A three-person start-up is developing a self-cleaning litter box for cat owners whose vets want to see what the cat leaves behind. Before it pays for a full-size product, it needs one working table-top unit to put in front of its first users. Samples are laid on a small litter bed. The unit must find each one, photograph it from above, take it out of the litter and drop it in a waste container, leaving the litter behind. No cat enters it, and an attendant always stands beside it.

The bed gets wet and is washed; nothing may leak into the drives. Anyone must be able to stop all motion with one push, and nothing may restart by itself. It runs indoors from a 230 V socket, a few dozen cycles a day.

The start-up's software already runs on two boards, which must be used: an Arduino Mega 2560 (101.6 x 53.3 mm) and an ESP32-CAM (40.5 x 27 mm).

A small prototyping workshop builds it. One technician does the work, and there is no money for moulds or dies.

| Item | Target or limit |
|---|---|
| Quantity | 1 a year |
| Sample | 20 to 50 mm, up to 0.1 kg |
| Litter grains | up to 3 mm |
| Cleaned bed | at least 90 x 150 mm |
| Push at the cleaning edge | 30 N |
| Stroke of the cleaning drive | 170 mm against 30 N |
| Time for one sample | at most 15 s |
| Waste container | at least 0.2 litre, out without tools |
| Supply | 12 V, at most 30 W |
| Size without leads and plug-in supply | at most 550 x 350 x 320 mm |
| Mass | at most 5 kg |
| Materials and bought parts | at most €500 |

---

## Pushing is the hard load, lifting is not

A 0.1 kg sample weighs 1 N. At the end of an 87 mm scoop that is 0.09 N m. Sweeping through litter takes 30 N at the same edge, 77.5 mm below the scoop's shaft: 30 x 0.0775 = 2.3 N m. The two loads differ by a factor of more than 25, so they get separate load paths.

## One sample at a time, in view

A sifting drum would tumble the samples together, and the camera could not show them singly. A plain rake would push litter out with the sample. I choose a slotted scoop that sweeps the bed, lifts one sample under the camera and lets the grains fall through.

The scoop hangs from a gantry that straddles the tray. Rods beside the tray, inside the side plates, would need about 30 mm a side for their bushes and take the width from 299 to about 359 mm, over the limit. They therefore lie under the tray, where a floor without holes is also to keep them dry. The side plates pass 6 mm outside the tray, and the crossmember runs 10 mm below it.

## Getting the sample into the scoop and out again

A lip alone would push a sample for ever. At the far end of the bed stands a ramp, 51 mm high, that starts at 50 degrees and steepens. The carriage backs away while the scoop turns, and the lip lifts the sample up the ramp until it lies in the bend. A 70 mm cross plate behind the ramp is there to keep it from going over.

Unloading beyond the plate would take the shaft at least 67 mm past the end of the sweep, 4.5 s there and back at 30 mm/s. Instead the scoop unloads backwards. Turned 135 degrees, the part of its back above the shaft becomes a chute at 54 degrees, whose edge hangs 15 mm above the rim of a lift-out bin. The centre of a 50 mm sample leaves that edge about 133 mm above the table. A guard of 118 mm at the bin's outer end would stop 15 mm below it, so the guard rises to 140 mm. Its sides fall steeply and stay just under 2 mm clear of the backstops at the rear hard stop. A sloping bank separates bin and bed; its toe is about 5 mm behind the parked lip.

The scoop is 1.5 mm aluminium 5052-H32, laser-cut and bent once. Its slots are 5 mm wide: 3 mm grains pass, 20 mm samples do not. Where the staggered slots overlap, 66 mm of its 166 mm width remains. With 30 N at the lip, the mean bending stress at the backstops is 30 x 34.5 / (66 x 1.5² / 6) = 42 MPa, and more close beside them. A jam at 90 N makes the mean 125 MPa, against a yield point near 190 MPa; the peak has to be worked out, and a thicker sheet taken if it is over.

## Turning the scoop

A 0.45 N m stepper at 1.4 of its 1.5 A, through 2:1 bevel gears, gives up to 0.84 N m. That lifts the sample with ease but is far short of 2.3 N m. A larger reducer would cost money and time in every lift. Two printed backstops take the push instead, 43 mm below the shaft: 30 x 77.5 / 43 / 2 = 27 N each, passed to the side plates by one M4 screw each. The two 6800 bearings then see about 12 N each.

## Moving the carriage

The travel motor comes with its lead screw as its shaft, so there is no coupling. At 0.65 A it gives about 0.195 N m; with an 8 mm lead and 60 per cent efficiency that is about 90 N at stall. I rate it at 45 N running. The low current is deliberate, since it limits a jam.

At 30 mm/s the 204 mm of travel in a cycle takes 6.8 s. A 2 mm lead at the same motor speed would take 27 s and miss the 15 s target.

Two 8 mm rods carry four ball bushes. The 30 N push acts 40.5 mm above them, and the bush centres are 25 mm apart: 30 x 40.5 / 25 / 2 = 24 N a bush, against 274 N rated. The rods' free span is 230 mm; under a carriage of about 1.5 kg they sag about 0.05 mm on the mean, the near rod more, since the scoop motor hangs on that side.

In a jam at 90 N, each backstop sees 81 N. If that acts at the tip of its finger, 12 mm long, 10 mm wide and 5.5 mm thick at the ridge, the root sees about 25 MPa. Solid ABS with the beads laid along the finger should bear that; it is to be tested.

## Materials for a single unit

With no tooling, panels are laser-cut and odd shapes printed. The plywood panels come to about 0.8 dm³, or 0.54 kg. In aluminium of the same thickness they would weigh 2.15 kg and bring the whole to about 5.1 kg, over the limit. Aluminium is kept for gantry, scoop, cross plate and mast. For alignment, side plates and crossmember come from one 40 x 8 bar, with milled ends and dowels.

Printed pieces are ABS, which stands a warm motor better than PLA. Bushes are bonded in, because a press fit in ABS creeps. The tray is plywood, to be varnished, with acrylic ends and a 1 mm ABS liner, sealed all round.

The €500 speaks against a ready-made linear slide and a geared servo. Catalogue steppers, rods and bushes replace them.

## Camera, boards and stop

The lens sits 170 mm above the bed, just over the scoop's circle, which tops out 245 mm above the table. A rectangular tube carries it, with the lead inside. The bed's far corners lie 137 mm off, at arctan(137 / 170) = 39 degrees. A stock lens reaches about 33 degrees off its axis, so I take a 120-degree lens, which reaches 60 at the picture's corners. It may be at most 8 mm wide and 6.5 mm high, to stay about 3 mm above the scoop's circle. The controller stands on edge on the tower's outer wall, with a purpose-made driver board plugged on.

The motors take 1.3 A at 12 V, the 5 V side about 5.6 W and the controller 1.2 W: 22 W in all. The stop button cuts both drivers and drops a self-holding relay in their supply, as does a power cut. Only the start button pulls it in again; with software alone, one fault in it could restart the motors. Both buttons face upward, so the table takes the push. The scoop motor's lead and the flag switch's lead follow the carriage in loose loops; a printed grip holds both motor leads at the tower.

## Built aside, screwed from above

One technician cannot align rods inside a glued box. The travel stage is built on the bench, lowered in and screwed from above into tee nuts. The gantry follows, screwed from above to the carriage. The tray then slides through the gantry and takes two screws from the near side. The tower wall follows with its boards on, then lid and mast.

For emptying, the carriage runs forward and the bin lifts out. For washing, the camera's lead is unplugged; bin, mast, scoop, backstops and two tray screws come off.

## Check against the brief

The model below still lacks brake and hood; both must be in before its release.

- Quantity: met; nothing needs tooling.
- Samples: 0.1 kg is met on torque. Pick-up from 20 to 50 mm is to be tested.
- Grains: 5 mm slots against 3 mm; sifting is to be tested.
- Bed: met; the lip sweeps 102 x 166 mm, against 90 x 150 mm.
- Push: the screw gives 45 N against 30 N, but its thrust goes into the motor's own bearings. Their maker must state what they bear, for 30 N and for a jam's 90 N, or a thrust bearing must be added; then to be tested.
- Stroke: the length is met, 180 mm between hard stops against 170 mm; the push along it is to be tested. With the scoop lowered only the bed's length is usable; the rest is run with it raised to 90 degrees, 13 mm above the bin's guard, past the switches at -1 and 105 mm.
- Time: 9.8 s without acceleration or a halt for the picture, about 12 s expected; to be tested.
- Bin: met, 0.26 litre against 0.2, lifts out by hand.
- Supply: 22 W estimated against 30 W, from a 36 W plug-in supply for 230 V; to be measured.
- Size: 492 x 299 x 286 mm without the hood, within the limit; with it, to be checked.
- Mass: about 3.5 kg estimated, 4.0 kg if every print were solid, both without the hood; to be weighed.
- Boards: both fit, the camera in a case 41 x 28 mm inside, the controller on four of its own holes.
- Pictures: not shown. The lifted sample lies in a bend about 100 mm under the lens, the bed 170 mm; a focus that serves both has to be found.
- Life: a few dozen cycles a day are not yet checked; wear of the nut and fatigue of backstops and moving leads have to be worked out.
- Stop: missed in one case. One push cuts both drivers, but a loaded scoop then sinks; a friction brake on its shaft must hold the sample's 0.09 N m plus the scoop's own weight. How it is pressed on, so that wear and water do not loosen it, has to be worked out. That nothing restarts without the start button is up to the relay, and to be tested.
- Leaks: no hole passes through the tray; the seams are to be tested with water.
- Cost: not costed; a priced parts list must show the €500 before release. Stock steppers, sheet panels and the shared 40 x 8 bar serve it.

Some weak spots remain. Sticky samples can wedge between lip and ramp; the driver then reports a stall and the cycle stops. Sharp-edged ones may tumble past the bin. The camera hangs over the foot of the ramp, and whether it sees the bed's other end, at the bank, is to be tested. What goes over the cross plate stays in the compartment behind it and is removed by hand. Wedged, tumbled or over the plate, a sample misses the bin: trials of ramp, plate and guard must cure that. Without current a loaded scoop sinks. Gears and scoop are unguarded, and an attendant alone does not make that acceptable: a clear hood must cover both, and its switch must drop the motors' relay, so that closing it restarts nothing. It has to leave both buttons outside and within reach, and to stay within 550 x 350 x 320 mm and the 1 kg that solid prints leave; the leads' loops must be laid anew. The tipping lip passes under 6 mm from the camera's loose programming leads, so it tips only near the bin; the leads must also be fastened out of its way.

design.py (build123d, millimetres) builds the pieces and their assembly, and ends with product, the parts list, where each made piece names the folder of its shop programs. Its other words: bodies: what moves as one, the first standing still; joins: how the copies of a body hold; joints: a tree, each at 0 in the pose drawn; after: joints that move first; stops: copies that meet at the end of a range; couples: gears, screws, belts and cables; cables: drawn only; order: each copy with the way it comes from, and how far; show: about six seconds of the product at work; in_place: wound, tied or threaded where it sits; yearly: how many are made in a year; spec: the ratings, loads, sizes and flows of such a product; drives: what moves each axis; tools: tool points with their payload; unit: two parts of one bought reducer or screw. Part 1 of 3:

FILE: design.py
"""Self-cleaning litter box: a gantry carries a slotted scoop along a tray, under a camera."""
import math

from build123d import *


# ---------------------------------------------------------------- frame
PLY, THIN, FOOT = 4, 3, 8  # frame panels, tray panels, acrylic under the base
PLAY = 0.1  # each side of a finger or tab
BASE_L, BASE_W = 476, 172
DECK = FOOT + PLY  # top of the base
INSIDE = BASE_W / 2 - PLY  # inner face of cheeks and strips
RIM = 108  # top of tray and tower
WALL_X = 154  # inner face of the two end walls
TOWER_X = WALL_X + 35  # outer face of the tower
FINGER = WALL_X / 8
WALL_FINGERS = [((2 * k - 1) * FINGER, 2 * k * FINGER) for k in range(-3, 5)]  # along x, on strips and tray sides
CHEEK_FINGERS = [(170, 189), (208, 229)]  # along x, into the base
CORNER_FINGERS = [(33, 41), (61, 77), (100, RIM)]  # along z, end wall into cheek
LID_FINGERS = [(9, 27), (45, 63), (78, BASE_W / 2)]  # along y, each side of the middle
CHEEK_LOW, CHEEK_HIGH, STRIP_TOP = 31, 102, 33
END_TAB, TOWER_TAB = (24, 44), (54, 74)  # along y, through the base
END_WAY, TOWER_WAY = (50, 76, 44), (48, 30)  # cable ways, along y and up to z
MOTOR_WAY = 44  # notch for the travel motor
LID_HOLE = (18, 34)
SHEET_W, TAB_Y, TAB_W, TAB_OUT = 136, 54, 24, 16
SHEET_WINDOWS = [(-218, -162, -56, 56), (-132, 132, -46, 56), (190, 224, -52, 52)]
NUT_ROOM = 16.5  # in the foot sheet, round the tee nuts
SIDE_FEET, SIDE_FOOT_L, SIDE_FOOT_Y = (-21, 32), 33, (-92, -56)
TEE_FLANGE, TEE_T, TEE_BARREL, TEE_L = 15, 1, 5.5, 6  # tee nut M4 x 7
EAR_H, PILOT_D, PILOT_DEEP = 6, 5.8, 2.4  # what is screwed on drops over the tee nuts' barrels
BOX_X, BOX_W, BOX_H, BOX_WALL, BOX_PANEL = (100, 160), 46, 44, 2, 3  # the buttons' box stands on the table behind the tray
BOX_EAR, BOX_SCREWS, BOX_WAY = 22, (21, 37), (140, 37.5, 5)  # its ear on the far cheek, and its cable way: x, z, diameter
BUTTON_Y, STOP_X, STOP_HOLE, START_X, START_HOLE = 112, 142, 16.2, 113, 12.2
STOP_RISE, STOP_THREAD, STOP_DEEP = 27, 9.5, 28

# ---------------------------------------------------------------- tray
TRAY_X, TRAY_Y, TRAY_Z = WALL_X - 0.2, 90, 75  # half length, half width, underside
TRAY_IN = TRAY_Y - THIN
LINER = 1
FLOOR = TRAY_Z + THIN + LINER
TRAY_CORNER = 8  # finger of the tray's end
CLEAT_W, CLEAT_H, CLEAT_PLAY, SADDLE_Y = 12, 8, 0.4, 34  # a cleat under each end lies in the end block's saddle
DIVIDER_X = 88
CROSS_TOP, CROSS_W, CROSS_T, CROSS_CORNER = 149, 172, 1.2, 1
RAMP_TOE, RAMP_TOP, RAMP_LAND, RAMP_RISE = 63, 130, 0.6, 50  # the ramp starts at 50 degrees and steepens as the lip flattens, so that a sample rides up without wedging
RAMP_EASE = (111, 8, 16)  # above this height its ends run out toward the plate: so deep, so wide
BANK_X, BANK_TOP, BANK_LAND, BANK_TOE = -74, 102, 3, -46.5  # ends the bed 6 behind the parked lip
WEDGE_WALL, WEDGE_EDGE = 2, 0.4  # ramp and bank are hollow, and their toes blunt
BIN_WALL, BIN_PLAY, BIN_GUARD, BIN_FALL, BIN_CORNER = 1.6, 0.5, 140, 12, 4  # the waste bin lies behind the bank; its guard's sides fall within BIN_FALL, clear of the backstops
PAD_W, PAD_Y = 15, (-8, 68)
TAPE_W, TAPE_T = 19, 0.15

# ---------------------------------------------------------------- stepper, NEMA 17
MOTOR_S, MOTOR_L, MOTOR_PITCH, PILOT = 42.3, 40, 31, 22
MOTOR_FRONT, MOTOR_REAR, MOTOR_DEEP = 9, 11, 4.5
MOTOR_HOLES = [(a * MOTOR_PITCH / 2, b * MOTOR_PITCH / 2) for a in (-1, 1) for b in (-1, 1)]
MOTOR_PLUG_Z = 5.5 - MOTOR_L
PH_PITCH, MOTOR_WAYS = 2, {"black": 1, "red": 3, "green": 4, "blue": 6}  # JST PH, six ways: one coil lies on 1 and 4, the other on 3 and 6

# ---------------------------------------------------------------- travel axis
CARRIAGE_X = -81
TRAVEL = (-30, 150)  # hard stops
SWITCHED, HALL_REACH = (-1, 105), 3  # where the end switches trip, so far before the magnet is over them
STAGE_X = WALL_X - 0.4  # the end blocks' backs
SCREW_Z, SCREW_L, SCREW_LEAD = 40, 300, 8  # lead screw Tr8 x 8
TIP_D, TIP_L = 5, 7  # its end is turned to k5 for a 625 bearing
ROD_D, ROD_L, ROD_Y = 8, 300, 28
END_W, END_T, END_SCREW_Y, BOSS_D = 96, 14, 55, 20  # end blocks
END_X = STAGE_X - END_T / 2
END_BEARING, END_SEAT, END_SEAT_DEEP = 5, 16.02, 6  # the bearing is 5 wide, and floats along its G7 seat
BLOCK_L, BLOCK_W, BLOCK_LOW = 50, 78, 27  # carriage block
BUSH_D, BUSH_L, BUSH_SEAT = 15, 24, 15.05  # bonded, since a press fit in ABS creeps
ROD_SEAT, ROD_SLIP, ROD_SPARE = 7.95, 8.05, 1  # the rods are pressed home in the motor block, and slip into the bearing block
NUT_WEB, NUT_CIRCLE = 12, 16
NUT_HOLES = [(NUT_CIRCLE / 2 * math.cos(math.radians(a)), NUT_CIRCLE / 2 * math.sin(math.radians(a))) for a in (45, 135, 225, 315)]
BLOCK_SCREWS = [(a * 12, b * 14.5) for a in (-1, 1) for b in (-1, 1)]
SENSOR_Y, SENSOR_H, SENSOR_PITCH, HALL_PITCH = 15, 8, 30, 13
SENSORS = [CARRIAGE_X + SWITCHED[0] - HALL_REACH, CARRIAGE_X + SWITCHED[1] + HALL_REACH]
SENSOR_WAY = (2, 1.7)  # a groove under the mount grips the lead
INSERT = {3: 5, 4: 8}  # heat-set inserts, length by thread

# ---------------------------------------------------------------- gantry
BAR_W, BAR_T = 40, 8  # flat bar of side plates and crossmember
PLATE_Y, PLATE_Z, PLATE_H = 96, 57, 120  # inner face, lower end, height
CROSS_L = 2 * PLATE_Y  # its milled ends set the plates apart
DOWEL_D, DOWEL_L, DOWEL_SEAT, DOWEL_SLIP, DOWEL_DEEP = 3, 16, 2.98, 3.1, 8  # ISO 8734, pressed through the foot blocks
FOOT_W, FOOT_H, FOOT_PITCH = 20, 10, (22, 12)
FOOT_Y = PLATE_Y + BAR_T - FOOT_W / 2
SHAFT_Z, SHAFT_D, SHAFT_ENDS, SHAFT_FLAT, SHAFT_EDGE = 158, 10, (-135, 125), 4, 0.5
SHAFT_BODY = 12  # between the bearings, which stop on its shoulders
BEARING_D, SEAT_DEEP, SEAT_BORE, LEAD_IN = 19, 5, 15, 0.4  # bearing 6800
SEAT_D = BEARING_D + 0.02  # G7 and bonded, since two tight rings would close the bearing's play
JOURNAL_D, JOURNAL = SHAFT_D + 0.01, (PLATE_Y + BAR_T - SEAT_DEEP, PLATE_Y + BAR_T)  # m6 under the bearings
SHIM, COLLAR_D, COLLAR_L = 1, 20, 10
HUB_Y = PLATE_Y + BAR_T + SHIM
MODULE, PINION_TEETH, WHEEL_TEETH, FACE = 1.5, 15, 30, 9
SHIFT, BACKLASH, PRESSURE = 0.25, 0.2, 20
WHEEL_MOUNT, WHEEL_HUB, WHEEL_SCREW, WHEEL_TURN = 29, 36, 22, 36
PINION_MOUNT, PINION_HUB, PINION_SCREW, PINION_TURN = 38, 20, 32, 210
MOTOR_Y = -HUB_Y - WHEEL_MOUNT
BRACKET_TOP, BRACKET_T, BRACKET_W, BRACKET_H, BRACKET_BACK, GUSSET = 119, 4.5, 50, 50, 8, 3.5
MOTOR_Z = BRACKET_TOP - BRACKET_T
BRACKET_SCREWS = [(x, z) for x in (-12, 12) for z in (-8, -34)]  # from the motor's face

# ---------------------------------------------------------------- scoop
SCOOP_W, SCOOP_T, SCOOP_BACK, SCOOP_LIP = 166, 1.5, 106.4, 35.4  # the two flats
SCOOP_BEND, SCOOP_R, SCOOP_K, SCOOP_TILT = 38, 1.5, 0.38, 9
SCOOP_ARC = math.radians(SCOOP_BEND) * (SCOOP_R + SCOOP_K * SCOOP_T)
SCOOP_L = SCOOP_BACK + SCOOP_ARC + SCOOP_LIP
SLOT_W, SLOT_L, SLOT_ACROSS, SLOT_ALONG, SLOT_COLUMNS = 5, 20, 8, 25, 20
SCOOP_HANG = 53.5  # top edge to the shaft
SLOT_Y = [(k - (SLOT_COLUMNS - 1) / 2) * SLOT_ACROSS for k in range(SLOT_COLUMNS)]
SLOTS = [(SCOOP_HANG + (row - k % 2 / 2) * SLOT_ALONG, y) for k, y in enumerate(SLOT_Y) for row in range(-2, 4 + k % 2)]
SCOOP_SCREWS = [SLOT_Y[k] for k in (0, 2, 16, 18)]
SCOOP_RANGE = (0, 180)  # from the backstops; the cycle goes to 135
BACKSTOP_Z, BACKSTOP_T, BACKSTOP_BODY, BACKSTOP_REACH, BACKSTOP_FINGER = 115, 10, 10, 24, 5.5  # they bear the sweeping force
BACKSTOP_ROOT, HOOK_L, HOOK_H = 4, 12, 14  # the hook is screwed to the side plate's rear edge
BACKSTOP_NOSE = SHAFT_FLAT / math.cos(math.radians(SCOOP_TILT)) + (SHAFT_Z - BACKSTOP_Z) * math.tan(math.radians(SCOOP_TILT))
FLAG_AT, FLAG_HUB, FLAG_L, FLAG_T, FLAG_W, FLAG_FACE = (-10, -37), 20, 10, 4, 10, 4  # the scoop's home switch, from the shaft, and the flag that carries its magnet
FLAG_R, FLAG_TURN = math.hypot(*FLAG_AT), math.degrees(math.atan2(FLAG_AT[1], FLAG_AT[0])) - SCOOP_TILT
FLATS = [(0, -SCOOP_W / 2 - 2, SCOOP_W / 2 + 2), (0, SHAFT_ENDS[0], -HUB_Y - 1), (WHEEL_TURN - SCOOP_TILT, -MOTOR_Y - WHEEL_SCREW - 5, -MOTOR_Y - WHEEL_SCREW + 5)]  # angle, from, to

# ---------------------------------------------------------------- mast and camera
TUBE_W, TUBE_H, TUBE_WALL = 25, 15, 2
MAST_X, MAST_TOP, POST_Z, ARM_L, CAP_L = (WALL_X + TOWER_X) / 2, 286, 36, 170, 15
ARM_Z = MAST_TOP - TUBE_H  # underside
POST_L, ARM_X = ARM_Z - POST_Z, MAST_X - TUBE_H / 2 - ARM_L
SPIGOT_L, SPIGOT_PLAY, SPIGOT_LEAD, CORNER_BORE = 20, 0.3, 0.5, 8
SPIGOT_W, SPIGOT_H = TUBE_W - 2 * TUBE_WALL - SPIGOT_PLAY, TUBE_H - 2 * TUBE_WALL - SPIGOT_PLAY
CORNER_DEEP = SPIGOT_L + TUBE_H / 2 + 2.5
SOCKET_Y, SOCKET_H, SOCKET_PLAY, SOCKET_EAR, POST_SCREWS, KEY_WAY = (-16.5, 23), 60, 0.25, 12, (16, 30), 7
SOCKET_SCREWS = (SOCKET_Y[0] - SOCKET_EAR / 2, SOCKET_Y[1] + SOCKET_EAR / 2)
CASE_X, CASE_L, CASE_W, CASE_H, CASE_WALL = 53.5, 45, 32, 23, 2
NOSE_L, NOSE_W, EAR_T, EAR_W, EAR_BOSS = 8, 22, 3.5, 20, 1.5
EARS = [(-33, -6.5), (-33, 6.5), (35, 0)]  # from the case's middle
CAMERA_Z, LENS_X, JUMPER_AT, ARM_WAY = -14, 9, (-13.5, -10), (25, 10)
CAMERA_PADS = (5.7, 22.86)  # middle and distance of its two rows of plated holes
CAMERA_PINS = {"5V": (7, -1), "GND": (6, -1), "IO15": (3, -1), "IO14": (2, -1), "IO0": (5, 1), "U0": (1.5, 1)}  # ESP32-CAM: place from the aerial's end, and row; U0 is the pair U0T and U0R

# ---------------------------------------------------------------- boards
BOARD_Y, BOARD_Z, PCB, STAND, STACK = -51, 43, 1.6, 2.4, 13  # STAND is a nut; STACK keeps the shield's leads off the USB socket
BOARD_HOLES = [(14, 2.5), (66.1, 7.6), (66.1, 35.5), (96.5, 2.5)]  # Arduino Mega
FREE_HOLES = [(15.3, 50.7), (90.2, 50.7)]  # these two lie too near its sockets for a spacer
SHIELD_L, SHIELD_V = 102, (-5, 55)
PIN, SNUG = 2.54, 0.01  # plugs and pins are so much tight on each side
HEADERS = [(32.77, 50.8), (54.61, 50.8), (77.47, 50.8), (36.83, 2.54), (59.69, 2.54), (82.55, 2.54)]  # middles of the eight ways taken in each of the Mega's sockets; the first has ten
SPARE_PINS = [(78, 45.5), (78, 41.5)]  # the controller's spare lines
POWER_AT, AUX_AT, FUSE_AT, RELAY_AT = (8, 10.4), (5.2, 38.8), (14.5, 13.6), (83.5, 12.5)
DRIVERS, DRIVER_ROWS = [(32, 39), (32, 20)], 12.7
SOCKETS = {"scoop": (56, 39, 4), "travel": (56, 20, 4), "camera": (95, 26.5, 6), "home": (76, 27, 3), "end": (85, 27, 3), "flag": (67, 23, 3), "buttons": (15, 32, 5)}  # place and ways
ADAPTER_AT, ADAPTER_TURN, ADAPTER_L, ADAPTER_T, ADAPTER_H = (209, -156), 31, 68, 27, 50
GRIP_AT, GRIP_TURN, GRIP_PITCH, GRIP_H = (171.5, -47), 40, 17, 12  # cord grip in the tower
LEAD_D, GRIP_WAY = 4.5, 8.4  # the two motor leads are squeezed 0.6 together
TIE_AT, TIE_BUNDLE, TIE_W, TIE_T, TIE_HEAD = (226, 47, 77), 3, 2.5, 1, (5, 4.7, 3.6)  # cable tie on the camera's lead

LOW = (Align.CENTER, Align.CENTER, Align.MIN)
HIGH = (Align.CENTER, Align.CENTER, Align.MAX)
CLEAR = {3: 3.4, 4: 4.5}  # clearance holes
SINK = {3: 6.8, 4: 9.2}  # countersinks for ISO 10642
TAP = {3: 2.5, 4: 3.3}  # tapping drills
WASHER, SHEET_PILOT = 0.8, 2.3  # ISO 7089 M4; the drill for a 2.9 tapping screw
EDGE_TAP, EDGE_DRILL = 9, 12  # blind M4 in the side plates' edges
POINT = math.tan(math.radians(31))  # depth of a drill's point by its radius


def span(x0, x1, y0, y1):
    """A rectangle between two x and two y."""
    return Pos((x0 + x1) / 2, (y0 + y1) / 2) * Face.make_rect(abs(x1 - x0), abs(y1 - y0))


def block(x0, x1, y0, y1, z0, z1):
    """A box between two x, two y and two z."""
    return Solid.extrude(Pos(0, 0, z0) * span(x0, x1, y0, y1), (0, 0, z1 - z0))


def both(spans):
    """Spans along y, on each side of the middle."""
    return [*spans, *[(-b, -a) for a, b in spans]]


def at(origin, z=(0, 0, 1), x=None):
    return Location(Plane(origin=origin, z_dir=z, x_dir=x))


def drilled(d, deep):
    """The room that a twist drill leaves, from z = 0 down."""
    outline = Wire.make_polygon([(0, 0, 0), (d / 2, 0, 0), (d / 2, 0, -deep), (0, 0, -deep - d / 2 * POINT)])
    return Solid.revolve(Face(outline), 360, Axis.Z)


def piloted(high):
    """The room for an M4 screw from z = 0 up, with a seat and a lead-in for its tee nut's barrel."""
    r = PILOT_D / 2
    outline = Wire.make_polygon([(x, 0, z) for x, z in ((0, 0), (r + LEAD_IN, 0), (r, LEAD_IN), (r, PILOT_DEEP), (CLEAR[4] / 2, PILOT_DEEP + 0.6), (CLEAR[4] / 2, high), (0, high))])
    return Solid.revolve(Face(outline), 360, Axis.Z)


# ================================================================ frame
END_SCREWS = [(a * END_X, b * END_SCREW_Y) for a in (-1, 1) for b in (-1, 1)]
GRIP_SCREWS = [tuple((Pos(*GRIP_AT) * Rot(0, 0, GRIP_TURN) * Pos(0, b * GRIP_PITCH / 2)).position)[:2] for b in (-1, 1)]
DECK_SCREWS = [*END_SCREWS, *[(x + a * SENSOR_PITCH / 2, SENSOR_Y) for x in SENSORS for a in (-1, 1)], *[(MAST_X, y) for y in SOCKET_SCREWS]]  # from above, into tee nuts


def make_foot_sheet():
    end = BASE_L / 2
    with BuildPart() as sheet:
        with BuildSketch():
            add(span(8 - end, end - 2, -SHEET_W / 2, SHEET_W / 2))
            for y in (-TAB_Y, TAB_Y):
                a, b = y - TAB_W / 2, y + TAB_W / 2
                with BuildLine():
                    Polyline((end + TAB_OUT - 4, b), (end - 2, b), (end - 2, a), (end + TAB_OUT - 4, a))
                    ThreePointArc((end + TAB_OUT - 4, a), (end + TAB_OUT, y), (end + TAB_OUT - 4, b))
                make_face()
            for x in SIDE_FEET:
                add(span(x - SIDE_FOOT_L / 2 - PLAY, x + SIDE_FOOT_L / 2 + PLAY, *SIDE_FOOT_Y), mode=Mode.SUBTRACT)
            for x0, x1, y0, y1 in SHEET_WINDOWS:
                with Locations(((x0 + x1) / 2, (y0 + y1) / 2)):
                    RectangleRounded(x1 - x0, y1 - y0, 6, mode=Mode.SUBTRACT)
            with Locations(*END_SCREWS, DECK_SCREWS[-1]):
                Circle(NUT_ROOM / 2, mode=Mode.SUBTRACT)
            for end in (GRIP_SCREWS[0], DECK_SCREWS[-2]):  # three nuts lie close together
                SlotCenterPoint((Vector(end) + Vector(GRIP_SCREWS[1])) / 2, end, NUT_ROOM, mode=Mode.SUBTRACT)
        extrude(amount=FOOT)
    return sheet.part


def make_side_foot():
    with BuildPart() as foot:
        with BuildSketch() as outline:
            add(span(-SIDE_FOOT_L / 2, SIDE_FOOT_L / 2, *SIDE_FOOT_Y))
            chamfer(outline.vertices().group_by(Axis.Y)[0].sort_by(Axis.X)[-1], 3)
        extrude(amount=FOOT)
    return foot.part


def make_base():
    with BuildPart() as base:
        with BuildSketch():
            Rectangle(BASE_L, BASE_W)
            for a, b in WALL_FINGERS + both(CHEEK_FINGERS):
                for side in (-1, 1):
                    add(span(a - PLAY, b + PLAY, side * INSIDE, side * BASE_W), mode=Mode.SUBTRACT)
            for x, tab in ((-WALL_X - PLY, END_TAB), (WALL_X, END_TAB), (TOWER_X - PLY, TOWER_TAB)):
                for a, b in both([tab]):
                    add(span(x - PLAY, x + PLY + PLAY, a - PLAY, b + PLAY), mode=Mode.SUBTRACT)
            with Locations(*DECK_SCREWS, *GRIP_SCREWS):
                Circle(TEE_BARREL / 2, mode=Mode.SUBTRACT)
        extrude(amount=PLY)
    return base.part


def make_cheek():
    with BuildPart() as cheek:
        with BuildSketch():
            Polygon((WALL_X, DECK), (BASE_L / 2, DECK), (BASE_L / 2, CHEEK_LOW), (WALL_X + PLY + 3, CHEEK_HIGH), (WALL_X, CHEEK_HIGH), align=None)
            for a, b in CHEEK_FINGERS:
                add(span(a, b, FOOT, DECK))
            for a, b in CORNER_FINGERS:
                add(span(WALL_X, WALL_X + PLY, a - PLAY, b + PLAY), mode=Mode.SUBTRACT)
        extrude(amount=PLY)
    return cheek.part


def make_stop_cheek():
    with BuildPart() as cheek:
        add(make_cheek())
        with Locations(*[(MAST_X, z, PLY) for z in BOX_SCREWS]):
            Hole(TEE_BARREL / 2)  # for the box of the stop button
        with Locations(*[(MAST_X, POST_Z + z, PLY) for z in POST_SCREWS]):
            Hole(KEY_WAY / 2)  # a key reaches the post's screws
    return cheek.part


def make_button_box():
    """Open below; stop and start face upward, so that the table takes the push"""
    (x0, x1), y0, y1 = BOX_X, BASE_W / 2, BASE_W / 2 + BOX_W
    with BuildPart() as box:
        add(block(x0, x1, y0, y1, 0, BOX_H))
        fillet(box.edges().filter_by(Axis.Z).group_by(Axis.Y)[-1], 4)
        with BuildSketch():
            with Locations(((x0 + x1) / 2, (y0 + y1) / 2)):
                RectangleRounded(x1 - x0 - 2 * BOX_WALL, BOX_W - 2 * BOX_WALL, 2)
        extrude(amount=BOX_H - BOX_PANEL, mode=Mode.SUBTRACT)
        add(block(x1, x1 + BOX_EAR, y0, y0 + EAR_H, DECK + 2, BOX_H))
        with Locations(*[at((MAST_X, y0, z), (0, 1, 0)) for z in BOX_SCREWS]):
            add(piloted(EAR_H), mode=Mode.SUBTRACT)
        for x, d in ((STOP_X, STOP_HOLE), (START_X, START_HOLE)):  # for panel switches of 16 and 12 mm
            with Locations((x, BUTTON_Y, BOX_H)):
                Hole(d / 2, BOX_PANEL)
        with Locations(at((BOX_WAY[0], y0, BOX_WAY[1]), (0, -1, 0))):
            Hole(BOX_WAY[2] / 2, BOX_WALL)
    return box.part


def make_strip():
    with BuildPart() as strip:
        with BuildSketch():
            add(span(-WALL_X, WALL_X, DECK, STRIP_TOP - PLY))
            for a, b in WALL_FINGERS:
                add(span(a, b, FOOT, STRIP_TOP))
        extrude(amount=PLY)
    return strip.part


def end_wall(top):
    """Outline that both end walls share."""
    with BuildSketch() as wall:
        add(span(-INSIDE, INSIDE, DECK, top))
        for a, b in both([END_TAB]):
            add(span(a, b, FOOT, DECK))
        for side in (-1, 1):
            for a, b in CORNER_FINGERS:
                add(span(side * INSIDE, side * BASE_W / 2, a, b))
            add(span(side * END_WAY[0], side * END_WAY[1], DECK, END_WAY[2]), mode=Mode.SUBTRACT)
    return wall.sketch


def make_motor_wall():
    with BuildPart() as wall:
        with BuildSketch():
            add(end_wall(RIM))
            add(span(-MOTOR_WAY / 2, MOTOR_WAY / 2, SCREW_Z - MOTOR_WAY / 2, RIM), mode=Mode.SUBTRACT)
        extrude(amount=PLY)
    return wall.part


def make_inner_wall():
    with BuildPart() as wall:
        with BuildSketch():
            add(end_wall(RIM - PLY))
            for a, b in both(LID_FINGERS):
                add(span(a, b, RIM - PLY, RIM))
        extrude(amount=PLY)
    return wall.part


def make_tower_wall():
    with BuildPart() as wall:
        with BuildSketch():
            add(span(-INSIDE, INSIDE, DECK, RIM - PLY))
            for a, b in both([TOWER_TAB]):
                add(span(a, b, FOOT, DECK))
            for a, b in both(LID_FINGERS):
                add(span(max(a, -INSIDE), min(b, INSIDE), RIM - PLY, RIM))
            add(span(-TOWER_WAY[0], TOWER_WAY[0], DECK, TOWER_WAY[1]), mode=Mode.SUBTRACT)
            with Locations(*[(BOARD_Y + u, BOARD_Z + v) for u, v in BOARD_HOLES]):
                Circle(CLEAR[3] / 2, mode=Mode.SUBTRACT)
        extrude(amount=PLY)
    return wall.part


def make_tower_lid():
    half = (TOWER_X - WALL_X) / 2
    with BuildPart() as lid:
        with BuildSketch():
            Rectangle(2 * half, BASE_W)
            for a, b in both(LID_FINGERS):
                for side in (-1, 1):
                    add(span(side * (half - PLY), side * half, a - PLAY, b + PLAY), mode=Mode.SUBTRACT)
            Rectangle(*LID_HOLE, mode=Mode.SUBTRACT)
        extrude(amount=PLY)
    return lid.part


# ================================================================ tray
def make_tray_floor():
    with BuildPart() as floor:
        with BuildSketch():
            Rectangle(2 * TRAY_X, 2 * TRAY_Y)
            for a, b in WALL_FINGERS:
                for side in (-1, 1):
                    add(span(a - PLAY, b + PLAY, side * TRAY_IN, side * TRAY_Y), mode=Mode.SUBTRACT)
        extrude(amount=THIN)
    return floor.part


def make_tray_side():
    with BuildPart() as side:
        with BuildSketch():
            add(span(-TRAY_X, TRAY_X, TRAY_Z + THIN, RIM))
            for a, b in WALL_FINGERS:
                add(span(a, min(b, TRAY_X), TRAY_Z, TRAY_Z + THIN))
            for end in (-1, 1):
                add(span(end * (TRAY_X - THIN), end * TRAY_X, RIM - TRAY_CORNER - PLAY, RIM), mode=Mode.SUBTRACT)
        extrude(amount=THIN)
    return side.part


def make_tray_end():
    with BuildPart() as end:
        with BuildSketch():
            add(span(-TRAY_IN, TRAY_IN, TRAY_Z + THIN, RIM))
            add(span(-TRAY_Y, TRAY_Y, RIM - TRAY_CORNER, RIM))
        extrude(amount=THIN)
    return end.part


def make_liner():
    """One sheet without holes, sealed to the walls all round."""
    with BuildPart() as liner:
        with BuildSketch():
            Rectangle(2 * (TRAY_X - THIN - PLAY), 2 * (TRAY_IN - PLAY))
        extrude(amount=LINER)
    return liner.part


def make_divider():
    with BuildPart() as divider:
        with BuildSketch():
            add(span(-TRAY_IN, TRAY_IN, FLOOR, RIM))
        extrude(amount=THIN)
    return divider.part


def make_cross_plate():
    """Stands on the liner, glued between ramp and divider."""
    with BuildPart() as plate:
        with BuildSketch() as outline:
            add(span(-CROSS_W / 2, CROSS_W / 2, FLOOR, CROSS_TOP))
            fillet(outline.vertices().group_by(Axis.Y)[-1], CROSS_CORNER)
        extrude(amount=CROSS_T)
    return plate.part


def wedge(back, top, land, toe, rise=0):
    """A hollow slope from wall to wall of the tray, drawn in x and height; with a rise at its toe it is curved."""
    edge, crest = (toe, FLOOR + WEDGE_EDGE), (back + math.copysign(land, toe - back), top)
    with BuildPart() as slope:
        with BuildSketch():
            with BuildLine():
                Polyline(edge, (toe, FLOOR), (back, FLOOR), (back, top), crest)
                if rise:
                    TangentArc(edge, crest, tangent=Vector(1, 0).rotate(Axis.Z, rise))
                else:
                    Line(edge, crest)
            make_face()
            hollow = offset(amount=-WEDGE_WALL, mode=Mode.PRIVATE)
            add(hollow & span(toe, back, FLOOR, RIM - WEDGE_WALL), mode=Mode.SUBTRACT)  # it stays under the rim, so that the tray's sides close it
        extrude(amount=TRAY_IN - PLAY, both=True)
    return slope.part


def make_ramp():
    back, (shoulder, deep, wide) = DIVIDER_X - CROSS_T, RAMP_EASE
    with BuildPart() as ramp:
        add(wedge(back, RAMP_TOP, RAMP_LAND, RAMP_TOE, RAMP_RISE))
        with BuildSketch(Plane.ZX.offset(shoulder)):
            Polygon((TRAY_IN, back - RAMP_LAND), (TRAY_IN - wide, back - deep), (TRAY_IN, back - deep), align=None)
            mirror(about=Plane.YZ)
        extrude(amount=RAMP_TOP - shoulder, dir=(0, 1, 0), mode=Mode.SUBTRACT)
    return ramp.part


def make_bank():
    return wedge(BANK_X, BANK_TOP, BANK_LAND, BANK_TOE)


def make_bin():
    """Lifts out by its guard, which keeps round samples from rolling over"""
    x0, x1, half = THIN - TRAY_X + BIN_PLAY, BANK_X - BIN_PLAY, TRAY_IN - BIN_PLAY
    with BuildPart() as waste:
        with BuildSketch(Plane.XY.offset(FLOOR)):
            with Locations(((x0 + x1) / 2, 0)):
                RectangleRounded(x1 - x0, 2 * half, BIN_CORNER)
        extrude(amount=BIN_GUARD - FLOOR)
        chamfer(waste.edges().group_by(Axis.Z)[0], LEAD_IN)
        with BuildSketch(Plane.XY.offset(FLOOR + BIN_WALL)):
            with Locations(((x0 + x1) / 2, 0)):
                RectangleRounded(x1 - x0 - 2 * BIN_WALL, 2 * (half - BIN_WALL), BIN_CORNER - BIN_WALL)
        extrude(amount=BIN_GUARD - FLOOR, mode=Mode.SUBTRACT)
        with BuildSketch(Plane.XZ):  # the sides fall from the guard to the bank's height
            Polygon((x0 + BIN_CORNER + 1, BIN_GUARD), (x0 + BIN_CORNER + 1 + BIN_FALL, BANK_TOP), (x1, BANK_TOP), (x1, BIN_GUARD), align=None)
        extrude(amount=half, both=True, mode=Mode.SUBTRACT)
    return waste.part


def make_cleat():
    """Glued under the tray's floor; one screw draws it against the near side of its saddle"""
    with BuildPart() as cleat:
        add(block(-CLEAT_W / 2, CLEAT_W / 2, -SADDLE_Y, SADDLE_Y - CLEAT_PLAY, -CLEAT_H, 0))
        chamfer(cleat.edges().group_by(Axis.Z)[0], 0.6)
        with Locations(at((0, -SADDLE_Y, -CLEAT_H / 2), (0, -1, 0))):
            Hole(2, INSERT[3] + 3)
    return cleat.part


def make_clamp_pad():
    wall = TRAY_X - THIN - PLAY
    with BuildPart() as pad:
        with BuildSketch():
            Polygon((wall, PAD_Y[0]), (wall, PAD_Y[1]), (wall - PAD_W + 3, PAD_Y[1]), (wall - PAD_W, PAD_Y[1] - 3), (wall - PAD_W, 30), (wall - 6, PAD_Y[0]), align=None)
        extrude(amount=FOOT)
    return pad.part


def make_tape(length, fold=0):
    """Masking tape that lies on z = 0 up to x = 0, where it may fold down over an edge."""
    with BuildPart() as tape:
        add(block(-length, 0, -TAPE_W / 2, TAPE_W / 2, 0, TAPE_T))
        if fold:
            add(block(0, TAPE_T, -TAPE_W / 2, TAPE_W / 2, -fold, TAPE_T))
    return tape.part


# ================================================================ travel axis
def end_block(reach, seat, seat_deep, near):
    """Holds the rods and bears the tray; its bosses, out to z = reach, stop the carriage. near: the sign of x on the tray screw's side."""
    with BuildPart() as end:
        add(block(-END_W / 2, END_W / 2, DECK, TRAY_Z, 0, END_T))
        fillet(end.edges().filter_by(Axis.Z).group_by(Axis.Y)[-1], 2)
        add(block(-END_SCREW_Y - 6, END_SCREW_Y + 6, DECK, DECK + EAR_H, 0, END_T))
        with BuildSketch():
            with Locations((0, TRAY_Z)):
                RectangleRounded(2 * SADDLE_Y, 26, 4)  # the saddle, between the tray's two seats
            with Locations((0, DECK)):
                RectangleRounded(2 * ROD_Y + BOSS_D, 14, 3)  # between the two feet
        extrude(amount=END_T, mode=Mode.SUBTRACT)
        with Locations((-ROD_Y, SCREW_Z, 0), (ROD_Y, SCREW_Z, 0)):
            Cylinder(BOSS_D / 2, reach, align=LOW)
        with Locations((-ROD_Y, SCREW_Z, reach), (ROD_Y, SCREW_Z, reach)):
            add(drilled(seat, seat_deep), mode=Mode.SUBTRACT)
            Cone(ROD_D / 2 - 0.5, ROD_D / 2 + 0.5, 1, align=HIGH, mode=Mode.SUBTRACT)
            Hole(ROD_D / 4, reach)  # vent, and a way to push the rod out
        with Locations(*[at((x, DECK, END_T / 2), (0, 1, 0)) for x in (-END_SCREW_Y, END_SCREW_Y)]):
            add(piloted(EAR_H), mode=Mode.SUBTRACT)
        with Locations(at((near * END_W / 2, TRAY_Z - CLEAT_H / 2, END_T / 2), (near, 0, 0))):
            Hole(CLEAR[3] / 2, END_W / 2 - SADDLE_Y)
    return end.part


MOTOR_REACH, BEARING_REACH = STAGE_X + CARRIAGE_X + TRAVEL[0] - BLOCK_L / 2, STAGE_X - CARRIAGE_X - TRAVEL[1] - BLOCK_L / 2
MOTOR_SEATS = (MOTOR_REACH, ROD_SEAT, MOTOR_REACH - STAGE_X + ROD_L / 2 - 0.3)  # the rod's chamfer seats in the drill's cone
BEARING_SEATS = (BEARING_REACH, ROD_SLIP, BEARING_REACH - STAGE_X + ROD_L / 2 + ROD_SPARE)


def make_motor_block():
    with BuildPart() as end:
        add(end_block(*MOTOR_SEATS, -1))
        with Locations((0, SCREW_Z, END_T)):
            Hole(PILOT / 2 + 0.1, END_T)  # NEMA 17 pilot
            with Locations(*MOTOR_HOLES):
                CounterBoreHole(CLEAR[3] / 2, 3.1, END_T - 6, END_T)
    return end.part


def make_bearing_block():
    with BuildPart() as end:
        add(end_block(*BEARING_SEATS, 1))
        with Locations((0, SCREW_Z, END_T)):
            CounterBoreHole(6.5, END_SEAT / 2, END_SEAT_DEEP, END_T)  # bearing 625
            Cone(END_SEAT / 2, END_SEAT / 2 + 0.5, 0.5, align=HIGH, mode=Mode.SUBTRACT)
    return end.part


def make_carriage_block():
    with BuildPart() as carriage:
        add(block(-BLOCK_W / 2, BLOCK_W / 2, BLOCK_LOW, PLATE_Z, 0, BLOCK_L))
        fillet(carriage.edges().filter_by(Axis.Z).group_by(Axis.Y)[0], 5)
        for z, way in ((BLOCK_L, 1), (0, -1)):
            with Locations(*[at((x, SCREW_Z, z), (0, 0, way)) for x in (-ROD_Y, ROD_Y)]):
                CounterSinkHole(BUSH_SEAT / 2, BUSH_D / 2 + 0.5, BLOCK_L / 2, 90)  # linear bushes LM8UU
        with Locations((0, SCREW_Z, BLOCK_L)):
            CounterBoreHole(5.2, 11.25, BLOCK_L - NUT_WEB, BLOCK_L)  # Tr8 flange nut, and room for its screws
            with Locations(*NUT_HOLES):
                Hole(CLEAR[3] / 2, BLOCK_L)
        with Locations(*[at((y, PLATE_Z, BLOCK_L / 2 + x), (0, 1, 0)) for x, y in BLOCK_SCREWS]):
            Hole(2.5, INSERT[4] + 1.5)
        with Locations(at((SENSOR_Y, BLOCK_LOW, BLOCK_L / 2), (0, -1, 0))):
            Hole(3.1, 3)  # magnet, its south pole down
    return carriage.part


def make_sensor_mount():
    with BuildPart() as mount:
        with BuildSketch():
            RectangleRounded(SENSOR_PITCH + 12, 18, 3)
        extrude(amount=EAR_H)
        Box(SENSOR_PITCH - 10, 18, SENSOR_H, align=LOW)
        Box(SENSOR_WAY[0], 18, SENSOR_WAY[1], align=LOW, mode=Mode.SUBTRACT)
        with GridLocations(SENSOR_PITCH, 0, 2, 1):
            add(piloted(EAR_H), mode=Mode.SUBTRACT)
        with GridLocations(HALL_PITCH, 0, 2, 1):
            Hole(0.85)
    return mount.part


def make_cord_grip():
    """Presses the two motor leads, one over the other, onto the base"""
    with BuildPart() as grip:
        with BuildSketch():
            SlotCenterToCenter(GRIP_PITCH, 10, rotation=90)
        extrude(amount=GRIP_H)
        with GridLocations(0, GRIP_PITCH, 1, 2):
            add(piloted(GRIP_H), mode=Mode.SUBTRACT)
        with BuildSketch(Plane.YZ):
            SlotOverall(2 * GRIP_WAY, LEAD_D, rotation=90)
        extrude(amount=5, both=True, mode=Mode.SUBTRACT)
    return grip.part


# ================================================================ gantry
CROSS_TAPS = [(a * FOOT_PITCH[0] / 2, b * (FOOT_Y - FOOT_PITCH[1] / 2)) for a in (-1, 1) for b in (-1, 1)]
FOOT_HOLES = [(a * FOOT_PITCH[0] / 2, b * FOOT_PITCH[1] / 2) for a in (-1, 1) for b in (-1, 1)]
PLATE_SINKS = [(x, MOTOR_Z + z - PLATE_Z) for x, z in BRACKET_SCREWS]
SEAT_Y = SHAFT_Z - PLATE_Z
CROSS_DOWELS = [(0, b * (FOOT_Y - FOOT_PITCH[1] / 2)) for b in (-1, 1)]
FOOT_DOWELS = [(0, b * FOOT_PITCH[1] / 2) for b in (-1, 1)]
DRIVE_TAPS, IDLER_TAPS = ([*[((a * FOOT_PITCH[0] / 2, 0, BAR_T / 2), (0, 1, 0)) for a in (-1, 1)], ((rear * BAR_W / 2, BACKSTOP_Z - PLATE_Z, BAR_T / 2), (-rear, 0, 0))] for rear in (-1, 1))  # M4 in the edges: mouth and way
SWITCH_TAPS = [(-FLAG_AT[0], SEAT_Y + FLAG_AT[1] + a * SENSOR_PITCH / 2) for a in (-1, 1)]


def make_crossmember():
    with BuildPart() as bar:
        Box(BAR_W, CROSS_L, BAR_T, align=LOW)
        with Locations(*[(x, y, BAR_T) for x, y in BLOCK_SCREWS]):
            Hole(CLEAR[4] / 2)
        with Locations(*[(x, y, BAR_T) for x, y in CROSS_TAPS]):
            Hole(2)  # M4
        with Locations(*[(x, y, BAR_T) for x, y in CROSS_DOWELS]):
            Hole(DOWEL_SLIP / 2)
    return bar.part


def make_foot_block():
    with BuildPart() as foot:
        Box(BAR_W, FOOT_W, FOOT_H, align=LOW)
        with Locations(*[(x, y, FOOT_H) for x, y in FOOT_HOLES]):
            Hole(CLEAR[4] / 2)
        with Locations(*[(x, y, FOOT_H) for x, y in FOOT_DOWELS]):
            Hole(DOWEL_SEAT / 2)
    return foot.part


def side_plate(taps):
    """Its milled lower end stands on the foot block, over a dowel."""
    with BuildPart() as plate:
        add(block(-BAR_W / 2, BAR_W / 2, 0, PLATE_H, 0, BAR_T))
        with Locations((0, SEAT_Y, BAR_T)):
            CounterBoreHole(SEAT_BORE / 2, SEAT_D / 2, SEAT_DEEP, BAR_T)  # bearing 6800
            Cone(SEAT_D / 2, SEAT_D / 2 + LEAD_IN, LEAD_IN, align=HIGH, mode=Mode.SUBTRACT)
        with Locations(*[at(mouth, -Vector(way)) for mouth, way in taps]):
            add(drilled(TAP[4], EDGE_DRILL), mode=Mode.SUBTRACT)
            Cylinder(2, EDGE_TAP, align=HIGH, mode=Mode.SUBTRACT)  # M4
        with Locations(at((0, 0, BAR_T / 2), (0, -1, 0))):
            add(drilled(DOWEL_SLIP, DOWEL_DEEP), mode=Mode.SUBTRACT)
    return plate.part


def make_idler_plate():
    with BuildPart() as plate:
        add(side_plate(IDLER_TAPS))
        with Locations(*[(x, y, BAR_T) for x, y in SWITCH_TAPS]):
            Hole(2)  # M4
    return plate.part


def make_drive_plate():
    with BuildPart() as plate:
        add(side_plate(DRIVE_TAPS))
        with Locations(*[at((x, y, 0), (0, 0, -1)) for x, y in PLATE_SINKS]):
            CounterSinkHole(CLEAR[4] / 2, SINK[4] / 2, BAR_T, 90)
    return plate.part


def make_backstop():
    """Hooks round a side plate and reaches behind the scoop's back; its nose is sloped both ways, so that one piece suits either side"""
    rear, edge, half = BACKSTOP_NOSE - BACKSTOP_FINGER, PLATE_Y - SCOOP_W / 2, BACKSTOP_T / 2
    heel, slope = -BAR_W / 2 - HOOK_L, half * math.tan(math.radians(SCOOP_TILT))
    with BuildPart() as stop:
        with BuildSketch():
            Polygon((heel, 0), (BACKSTOP_ROOT, 0), (BACKSTOP_NOSE, edge - 1), (BACKSTOP_NOSE, BACKSTOP_REACH), (rear, BACKSTOP_REACH), (rear, edge - 1), (-1, BACKSTOP_BODY), (-BAR_W / 2, BACKSTOP_BODY), (heel, BAR_T / 2), align=None)
        extrude(amount=half, both=True)
        add(block(heel, -BAR_W / 2, -BAR_T, BAR_T / 2, -HOOK_H / 2, HOOK_H / 2))
        with BuildSketch(Plane.XZ):
            Polygon((BACKSTOP_NOSE, 0), (BACKSTOP_NOSE - slope, -half), (BAR_W / 2, -half), (BAR_W / 2, half), (BACKSTOP_NOSE - slope, half), align=None)
        extrude(amount=BACKSTOP_REACH, both=True, mode=Mode.SUBTRACT)
        with Locations(at((heel, -BAR_T / 2, 0), (-1, 0, 0))):
            Hole(CLEAR[4] / 2, HOOK_L)
    return stop.part


def make_flag():
    """Sits on the shaft's flat outside the collar, and swings its magnet over the scoop's home switch"""
    with BuildPart() as flag:
        Cylinder(FLAG_HUB / 2, FLAG_L, align=LOW)
        with BuildSketch():
            SlotCenterPoint(Vector(FLAG_R / 2, 0).rotate(Axis.Z, FLAG_TURN), (0, 0), FLAG_W)
        extrude(amount=FLAG_T)
        with PolarLocations(FLAG_R, 1, FLAG_TURN):
            Cylinder(FLAG_W / 2, FLAG_L - FLAG_FACE, align=LOW)
            with Locations((0, 0, FLAG_L - FLAG_FACE)):
                Hole(3.1, 3)  # magnet, its south pole out
        with BuildSketch():
            Circle(SHAFT_D / 2 + PLAY)
            add(span(SHAFT_FLAT + PLAY, SHAFT_D, -SHAFT_D, SHAFT_D), mode=Mode.SUBTRACT)
        extrude(amount=FLAG_L, mode=Mode.SUBTRACT)
        with Locations(at((0, 0, FLAG_L / 2), (1, 0, 0))):
            Cylinder(2, FLAG_HUB, align=LOW, mode=Mode.SUBTRACT)
    return flag.part


def make_motor_bracket():
    back, low = -MOTOR_Y - PLATE_Y - BAR_T, BRACKET_T - BRACKET_H
    front = BRACKET_BACK - back
    with BuildPart() as bracket:
        add(block(-BRACKET_W / 2, BRACKET_W / 2, front, back, 0, BRACKET_T))
        add(block(-BRACKET_W / 2, BRACKET_W / 2, back - BRACKET_BACK, back, low, 0))
        with BuildSketch(Plane.YZ.offset(-BRACKET_W / 2), Plane.YZ.offset(BRACKET_W / 2 - GUSSET)):
            Polygon((front, 0), (back - 12, low), (back - BRACKET_BACK, low), (back - BRACKET_BACK, 0), align=None)
        extrude(amount=GUSSET)
        with Locations((0, 0, BRACKET_T)):
            Hole(PILOT / 2 + 0.1, BRACKET_T)  # NEMA 17 pilot
            with Locations(*MOTOR_HOLES):
                CounterSinkHole(CLEAR[3] / 2, SINK[3] / 2, BRACKET_T, 90)
        with Locations(*[at((x, back, z), (0, 1, 0)) for x, z in BRACKET_SCREWS]):
            Cylinder(2.5, BRACKET_BACK, align=HIGH, mode=Mode.SUBTRACT)
    return bracket.part


def make_scoop_shaft():
    with BuildPart() as shaft:
        with Locations((0, 0, SHAFT_ENDS[0])):
            Cylinder(SHAFT_D / 2, SHAFT_ENDS[1] - SHAFT_ENDS[0], align=LOW)  # h6
        chamfer(shaft.edges().filter_by(GeomType.CIRCLE), SHAFT_EDGE)
        Cylinder(SHAFT_BODY / 2, 2 * JOURNAL[0])
        with Locations(*[(0, 0, a) for a, _ in both([JOURNAL])]):
            Cylinder(JOURNAL_D / 2, SEAT_DEEP, align=LOW)
        for angle, start, end in FLATS:
            add(Rot(0, 0, angle) * block(SHAFT_FLAT, SHAFT_D, -SHAFT_D, SHAFT_D, start, end), mode=Mode.SUBTRACT)
        with Locations(*[at((SHAFT_FLAT, 0, -y), (1, 0, 0)) for y in SCOOP_SCREWS]):
            Hole(2, SHAFT_BODY)  # M4
    return shaft.part


def scoop_blank():
    """The flat sheet with its staggered slots; x runs from the top edge to the lip's edge."""
    with BuildSketch() as blank:
        add(span(0, SCOOP_L, -SCOOP_W / 2, SCOOP_W / 2))
        fillet(blank.vertices(), 1.5)
        with Locations(*SLOTS):
            SlotOverall(SLOT_L, SLOT_W, mode=Mode.SUBTRACT)
    return blank.sketch


def make_scoop():
    blank, fold = scoop_blank(), Axis((SCOOP_BACK, 0, SCOOP_T + SCOOP_R), (0, -1, 0))
    with BuildPart() as back:
        extrude(blank & span(0, SCOOP_BACK, -SCOOP_W, SCOOP_W), SCOOP_T, dir=(0, 0, 1))
    with BuildPart() as lip:
        extrude(blank & span(SCOOP_BACK + SCOOP_ARC, SCOOP_L, -SCOOP_W, SCOOP_W), SCOOP_T, dir=(0, 0, 1))
    with BuildPart() as middle:
        extrude(blank & span(SCOOP_BACK, SCOOP_BACK + SCOOP_ARC / 2, -SCOOP_W, SCOOP_W), SCOOP_T, dir=(0, 0, 1))
    with BuildPart() as scoop:
        add(back.part)
        revolve([web.translate((-SCOOP_ARC / 2, 0, 0)) for web in middle.faces().filter_by(Axis.X).group_by(Axis.X)[-1]], fold, SCOOP_BEND)
        add(lip.part.translate((-SCOOP_ARC, 0, 0)).rotate(fold, SCOOP_BEND))
    return scoop.part

# ================================================================ mast and camera
def make_post_socket():
    half = (TOWER_X - WALL_X) / 2 - PLY - SOCKET_PLAY
    with BuildPart() as socket:
        with BuildSketch():
            with Locations((0, sum(SOCKET_Y) / 2)):
                RectangleRounded(2 * half, SOCKET_Y[1] - SOCKET_Y[0], 2)
        extrude(amount=SOCKET_H)
        add(block(-SOCKET_EAR / 2 - 1, SOCKET_EAR / 2 + 1, SOCKET_Y[0] - SOCKET_EAR, SOCKET_Y[1] + SOCKET_EAR, 0, EAR_H))
        with BuildSketch(Plane.XY.offset(POST_Z - DECK)):
            Rectangle(TUBE_H + 2 * SOCKET_PLAY, TUBE_W + 2 * SOCKET_PLAY)
        extrude(amount=SOCKET_H, mode=Mode.SUBTRACT)
        chamfer(socket.faces().sort_by(Axis.Z)[-1].inner_wires()[0].edges(), 1)
        add(block(-5, 5, -5, 5, 0, POST_Z - DECK), mode=Mode.SUBTRACT)
        with BuildSketch(Plane.YZ):  # the camera's cable leaves by this arch
            Polygon((-5, 0), (5, 0), (5, 13), (1, 18), (-1, 18), (-5, 13), align=None)
        extrude(amount=half, mode=Mode.SUBTRACT)
        with Locations((half, BOARD_Y + BOARD_HOLES[1][0], BOARD_Z - DECK)):  # groove for the head of a board screw
            Box(4, 7, SOCKET_H, align=LOW, mode=Mode.SUBTRACT)
        with Locations(*[(0, y) for y in SOCKET_SCREWS]):
            add(piloted(EAR_H), mode=Mode.SUBTRACT)
        with Locations(*[at((0, SOCKET_Y[1], POST_Z - DECK + z), (0, 1, 0)) for z in POST_SCREWS]):
            Hole(2.5, SOCKET_Y[1])
    return socket.part


def make_post():
    with BuildPart() as post:
        with BuildSketch():
            Rectangle(TUBE_H, TUBE_W)
            Rectangle(TUBE_H - 2 * TUBE_WALL, TUBE_W - 2 * TUBE_WALL, mode=Mode.SUBTRACT)
        extrude(amount=POST_L)
        with Locations(at((0, TUBE_W / 2, POST_L - SPIGOT_L / 2), (0, 1, 0))):
            Hole(CLEAR[3] / 2, TUBE_WALL)
    return post.part


def make_arm():
    with BuildPart() as arm:
        with BuildSketch(Plane.YZ):
            Rectangle(TUBE_W, TUBE_H)
            Rectangle(TUBE_W - 2 * TUBE_WALL, TUBE_H - 2 * TUBE_WALL, mode=Mode.SUBTRACT)
        extrude(amount=ARM_L)
        with Locations(*[at((CASE_X - ARM_X + x, y, -TUBE_H / 2), (0, 0, -1)) for x, y in EARS]):
            Hole(SHEET_PILOT / 2, TUBE_WALL)  # for tapping screws
        with Locations(at((CASE_X - ARM_X + ARM_WAY[0], 0, -TUBE_H / 2), (0, 0, -1))):
            Hole(ARM_WAY[1] / 2, TUBE_WALL)
        with Locations(at((ARM_L - SPIGOT_L / 2, TUBE_W / 2, 0), (0, 1, 0))):
            Hole(CLEAR[3] / 2, TUBE_WALL)
    return arm.part


CORNER_TAPS = [(-TUBE_H / 2 - SPIGOT_L / 2, SPIGOT_W / 2, 0), (0, SPIGOT_W / 2, -TUBE_H / 2 - SPIGOT_L / 2)]


def make_corner():
    ends = [Plane(origin=Vector(way) * (TUBE_H / 2 + SPIGOT_L), z_dir=way, x_dir=(0, 1, 0)) for way in ((-1, 0, 0), (0, 0, -1))]
    with BuildPart() as spigot:
        Box(SPIGOT_W, SPIGOT_H, SPIGOT_L, align=HIGH)
        chamfer(spigot.edges().group_by(Axis.Z)[-1], SPIGOT_LEAD)
    with BuildPart() as corner:
        Box(TUBE_H, TUBE_W, TUBE_H)
        with Locations(*ends):
            add(spigot.part)
            add(drilled(CORNER_BORE, CORNER_DEEP), mode=Mode.SUBTRACT)  # cable way
        with Locations(*[at(p, (0, 1, 0)) for p in CORNER_TAPS]):
            Hole(1.5, SPIGOT_W / 2)  # M3
    return corner.part


def make_end_cap():
    with BuildPart() as cap:
        Box(TUBE_W, TUBE_H, CAP_L, align=HIGH)
        chamfer(cap.edges().group_by(Axis.Z)[0], 0.4)
        Box(SPIGOT_W, SPIGOT_H, CAP_L, align=LOW)
        chamfer(cap.edges().group_by(Axis.Z)[-1], 1)
    return cap.part


def case_outline(less=0):
    """The camera case seen from above, so much inside its outer face."""
    with BuildSketch() as outline:
        RectangleRounded(CASE_L - 2 * less, CASE_W - 2 * less, 3 - less)
        with Locations((CASE_L / 2, 0)):
            RectangleRounded(2 * (NOSE_L - less), NOSE_W - 2 * less, 3 - less)
    return outline.sketch


def make_camera_case():
    floor = CASE_WALL - CASE_H
    with BuildPart() as case:
        extrude(case_outline(), -CASE_H)
        add(block(EARS[0][0] - 5, EARS[-1][0] + 5, -EAR_W / 2, EAR_W / 2, -EAR_T, 0))
        with Locations(*EARS):
            Cylinder(3.2, EAR_T + EAR_BOSS, align=HIGH)
        extrude(case_outline(CASE_WALL), floor, mode=Mode.SUBTRACT)
        with Locations((0, 0, floor)):
            with GridLocations(CASE_L - 7, CASE_W - 7, 2, 2):
                Box(4, 4, CAMERA_Z - floor, align=LOW)  # seats of the board
        add(block(7, 16, -CASE_W / 2, CASE_WALL - CASE_W / 2, CAMERA_Z + 1, 0), mode=Mode.SUBTRACT)  # window at the reset button
        add(block(CASE_L / 2 + 1, CASE_L / 2 + NOSE_L, -4, 4, CAMERA_Z - 4, -EAR_T - 2), mode=Mode.SUBTRACT)  # window at the memory card
        with Locations((LENS_X, 0, floor)):
            Hole(4.5, CASE_WALL)
        with Locations((*JUMPER_AT, floor)):
            Hole(3.2, CASE_WALL)
        with Locations(*EARS):
            Hole(CLEAR[3] / 2, EAR_T + EAR_BOSS)
    return case.part


def make_camera_lid():
    with BuildPart() as lid:
        with BuildSketch():
            RectangleRounded(CASE_L - 2 * CASE_WALL - 0.4, CASE_W - 2 * CASE_WALL - 0.4, 1)
            add(span(12, CASE_L, -4, 4), mode=Mode.SUBTRACT)  # cable way
        extrude(amount=-1.6)
        with GridLocations(CASE_L - 8.4, CASE_W - 8.4, 2, 2):
            Box(3, 3, -CAMERA_Z - PCB, align=HIGH)  # pegs that hold the board down
    return lid.part


def make_shield():
    with BuildPart() as shield:
        with BuildSketch():
            add(span(0, SHIELD_L, *SHIELD_V))
            with Locations(*BOARD_HOLES):
                Circle(1.6, mode=Mode.SUBTRACT)
        extrude(amount=PCB)
    return shield.part


# ================================================================ bought: drive parts
def motor_slice(top, length, corner):
    with BuildPart() as body:
        add(block(-MOTOR_S / 2, MOTOR_S / 2, -MOTOR_S / 2, MOTOR_S / 2, top - length, top))
        chamfer(body.edges().filter_by(Axis.Z), corner)
    return body.part


def make_motor_caps(shaft):
    with BuildPart() as caps:
        add(motor_slice(0, MOTOR_FRONT, 4.5))
        Cylinder(PILOT / 2, 2, align=LOW)
        with Locations((0, 0, 2)):
            Hole(shaft / 2 + 0.1, MOTOR_FRONT + 1)
        with Locations(*MOTOR_HOLES):
            Cylinder(1.5, MOTOR_DEEP, align=HIGH, mode=Mode.SUBTRACT)
        add(motor_slice(MOTOR_REAR - MOTOR_L, MOTOR_REAR, 4.5))
        with Locations(*[(x, y, -MOTOR_L) for x, y in MOTOR_HOLES]):
            Cylinder(2.8, 1.2, align=LOW, mode=Mode.SUBTRACT)
    return caps.part


def make_motor_stator():
    return motor_slice(-MOTOR_FRONT, MOTOR_L - MOTOR_FRONT - MOTOR_REAR, 6)


def make_motor_socket():
    with BuildPart() as socket:  # JST S6B-PH-K
        add(block(-8, 8, -MOTOR_S / 2 - 6.5, -MOTOR_S / 2, MOTOR_PLUG_Z - 3, MOTOR_PLUG_Z + 3))
        add(block(-7, 7, -MOTOR_S / 2 - 6.5, -MOTOR_S / 2 - 1.5, MOTOR_PLUG_Z - 2.2, MOTOR_PLUG_Z + 2.2), mode=Mode.SUBTRACT)
        add(block(-4, 4, -MOTOR_S / 2 - 6.5, -MOTOR_S / 2 - 1.5, MOTOR_PLUG_Z, MOTOR_PLUG_Z + 3), mode=Mode.SUBTRACT)  # keyway
    return socket.part


def make_motor_plug():
    with BuildPart() as plug:  # JST PHR-6
        add(block(-7 - SNUG, 7 + SNUG, -MOTOR_S / 2 - 8.5, -MOTOR_S / 2 - 1.5, MOTOR_PLUG_Z - 2.2, MOTOR_PLUG_Z + 2.2))
        add(block(-3.8, 3.8, -MOTOR_S / 2 - 8.5, -MOTOR_S / 2 - 1.5, MOTOR_PLUG_Z, MOTOR_PLUG_Z + 2.8))
    return plug.part


def make_motor_shaft():
    with BuildPart() as shaft:
        with Locations((0, 0, 1.2 - MOTOR_FRONT)):
            Cylinder(2.5, 24 + MOTOR_FRONT - 1.2, align=LOW)
        chamfer(shaft.edges().group_by(Axis.Z)[-1], 0.3)
        add(block(2, 3, -3, 3, 4, 24), mode=Mode.SUBTRACT)
    return shaft.part


def make_lead_screw():
    with BuildPart() as screw:
        with Locations((0, 0, 1.2 - MOTOR_FRONT)):
            Cylinder(4, SCREW_L - TIP_L + MOTOR_FRONT - 1.2, align=LOW)
        chamfer(screw.edges().group_by(Axis.Z)[-1], 0.5)
        with Locations((0, 0, SCREW_L)):
            Cylinder((TIP_D + 0.005) / 2, TIP_L, align=HIGH)
        chamfer(screw.edges().group_by(Axis.Z)[-1], 0.5)
    return screw.part


def make_lead_nut():
    with BuildPart() as nut:
        Cylinder(11, 3.5, align=HIGH)
        with Locations((0, 0, -5)):
            Cylinder(5.1, 15, align=LOW)
        Hole(4.05)
        with Locations(*NUT_HOLES):
            Hole(1.5)
    return nut.part


def make_ring(bore, outside, length, edge=0):
    """Rods, rings, spacers, washers and magnets: a cylinder on z = 0."""
    with BuildPart() as ring:
        Cylinder(outside / 2, length, align=LOW)
        if edge:
            chamfer(ring.edges().filter_by(GeomType.CIRCLE), edge)
        if bore:
            Hole(bore / 2)
    return ring.part


def make_collar():
    with BuildPart() as collar:
        add(make_ring(SHAFT_D, COLLAR_D, COLLAR_L, 0.5))
        with Locations(at((0, 0, COLLAR_L / 2), (1, 0, 0))):
            Cylinder(2.5, COLLAR_D, align=LOW, mode=Mode.SUBTRACT)
    return collar.part


def make_bevel_gear(teeth, mate, shift, hub, mount, bore, screw, screw_at):
    """Straight involute teeth on a cone whose apex is the origin; a gap and the set screw look along +x."""
    cone, pressure, r = math.atan2(teeth, mate), math.radians(PRESSURE), MODULE * teeth / 2
    reach, virtual = r / math.sin(cone), r / math.cos(cone)
    tip, root, toe = MODULE * (1 + shift), -MODULE * (1.25 - shift), 1 - FACE / reach
    ray = Vector(math.sin(cone), 0, -math.cos(cone))

    def spot(rise, share=1):
        return share * (r + rise * math.cos(cone)), share * (rise * math.sin(cone) - reach * math.cos(cone))

    def flank(rise, side, share):
        angle = math.acos(min(1, virtual * math.cos(pressure) / (virtual + rise)))
        gap = MODULE * (math.pi / 2 - 2 * shift * math.tan(pressure)) + BACKLASH / 2
        turn = side * (gap / 2 / virtual + math.tan(angle) - angle - math.tan(pressure) + pressure) / math.cos(cone)
        out, z = spot(rise)
        point = Vector(out * math.cos(turn), out * math.sin(turn), z)
        return point * (share * reach / point.dot(ray))

    def section(share):
        left, right = ([flank(root + (tip + 0.5 - root) * k / 6, side, share) for k in range(7)] for side in (-1, 1))
        return Wire([Edge.make_spline(left), Edge.make_line(left[-1], right[-1]), Edge.make_spline(right[::-1]), Edge.make_line(right[0], left[0])])

    back, front = spot(max(root - 1.5, (hub / 2 + 0.3 - r) / math.cos(cone))), spot(root - 0.6, toe)
    with BuildPart() as gear:
        with BuildSketch(Plane.XZ):
            Polygon((bore / 2, -mount), (hub / 2 - 0.5, -mount), (hub / 2, 0.5 - mount), (hub / 2, back[1]), back, spot(tip), spot(tip, toe), front, (bore / 2, front[1]), align=None)
        revolve(axis=Axis.Z)
        with PolarLocations(0, teeth):
            add(Solid.make_loft([section(toe - 0.1), section(1.1)], ruled=True), mode=Mode.SUBTRACT)
        with Locations(at((0, 0, -screw_at), (1, 0, 0))):
            Cylinder(screw / 2, hub, align=LOW, mode=Mode.SUBTRACT)
    return gear.part
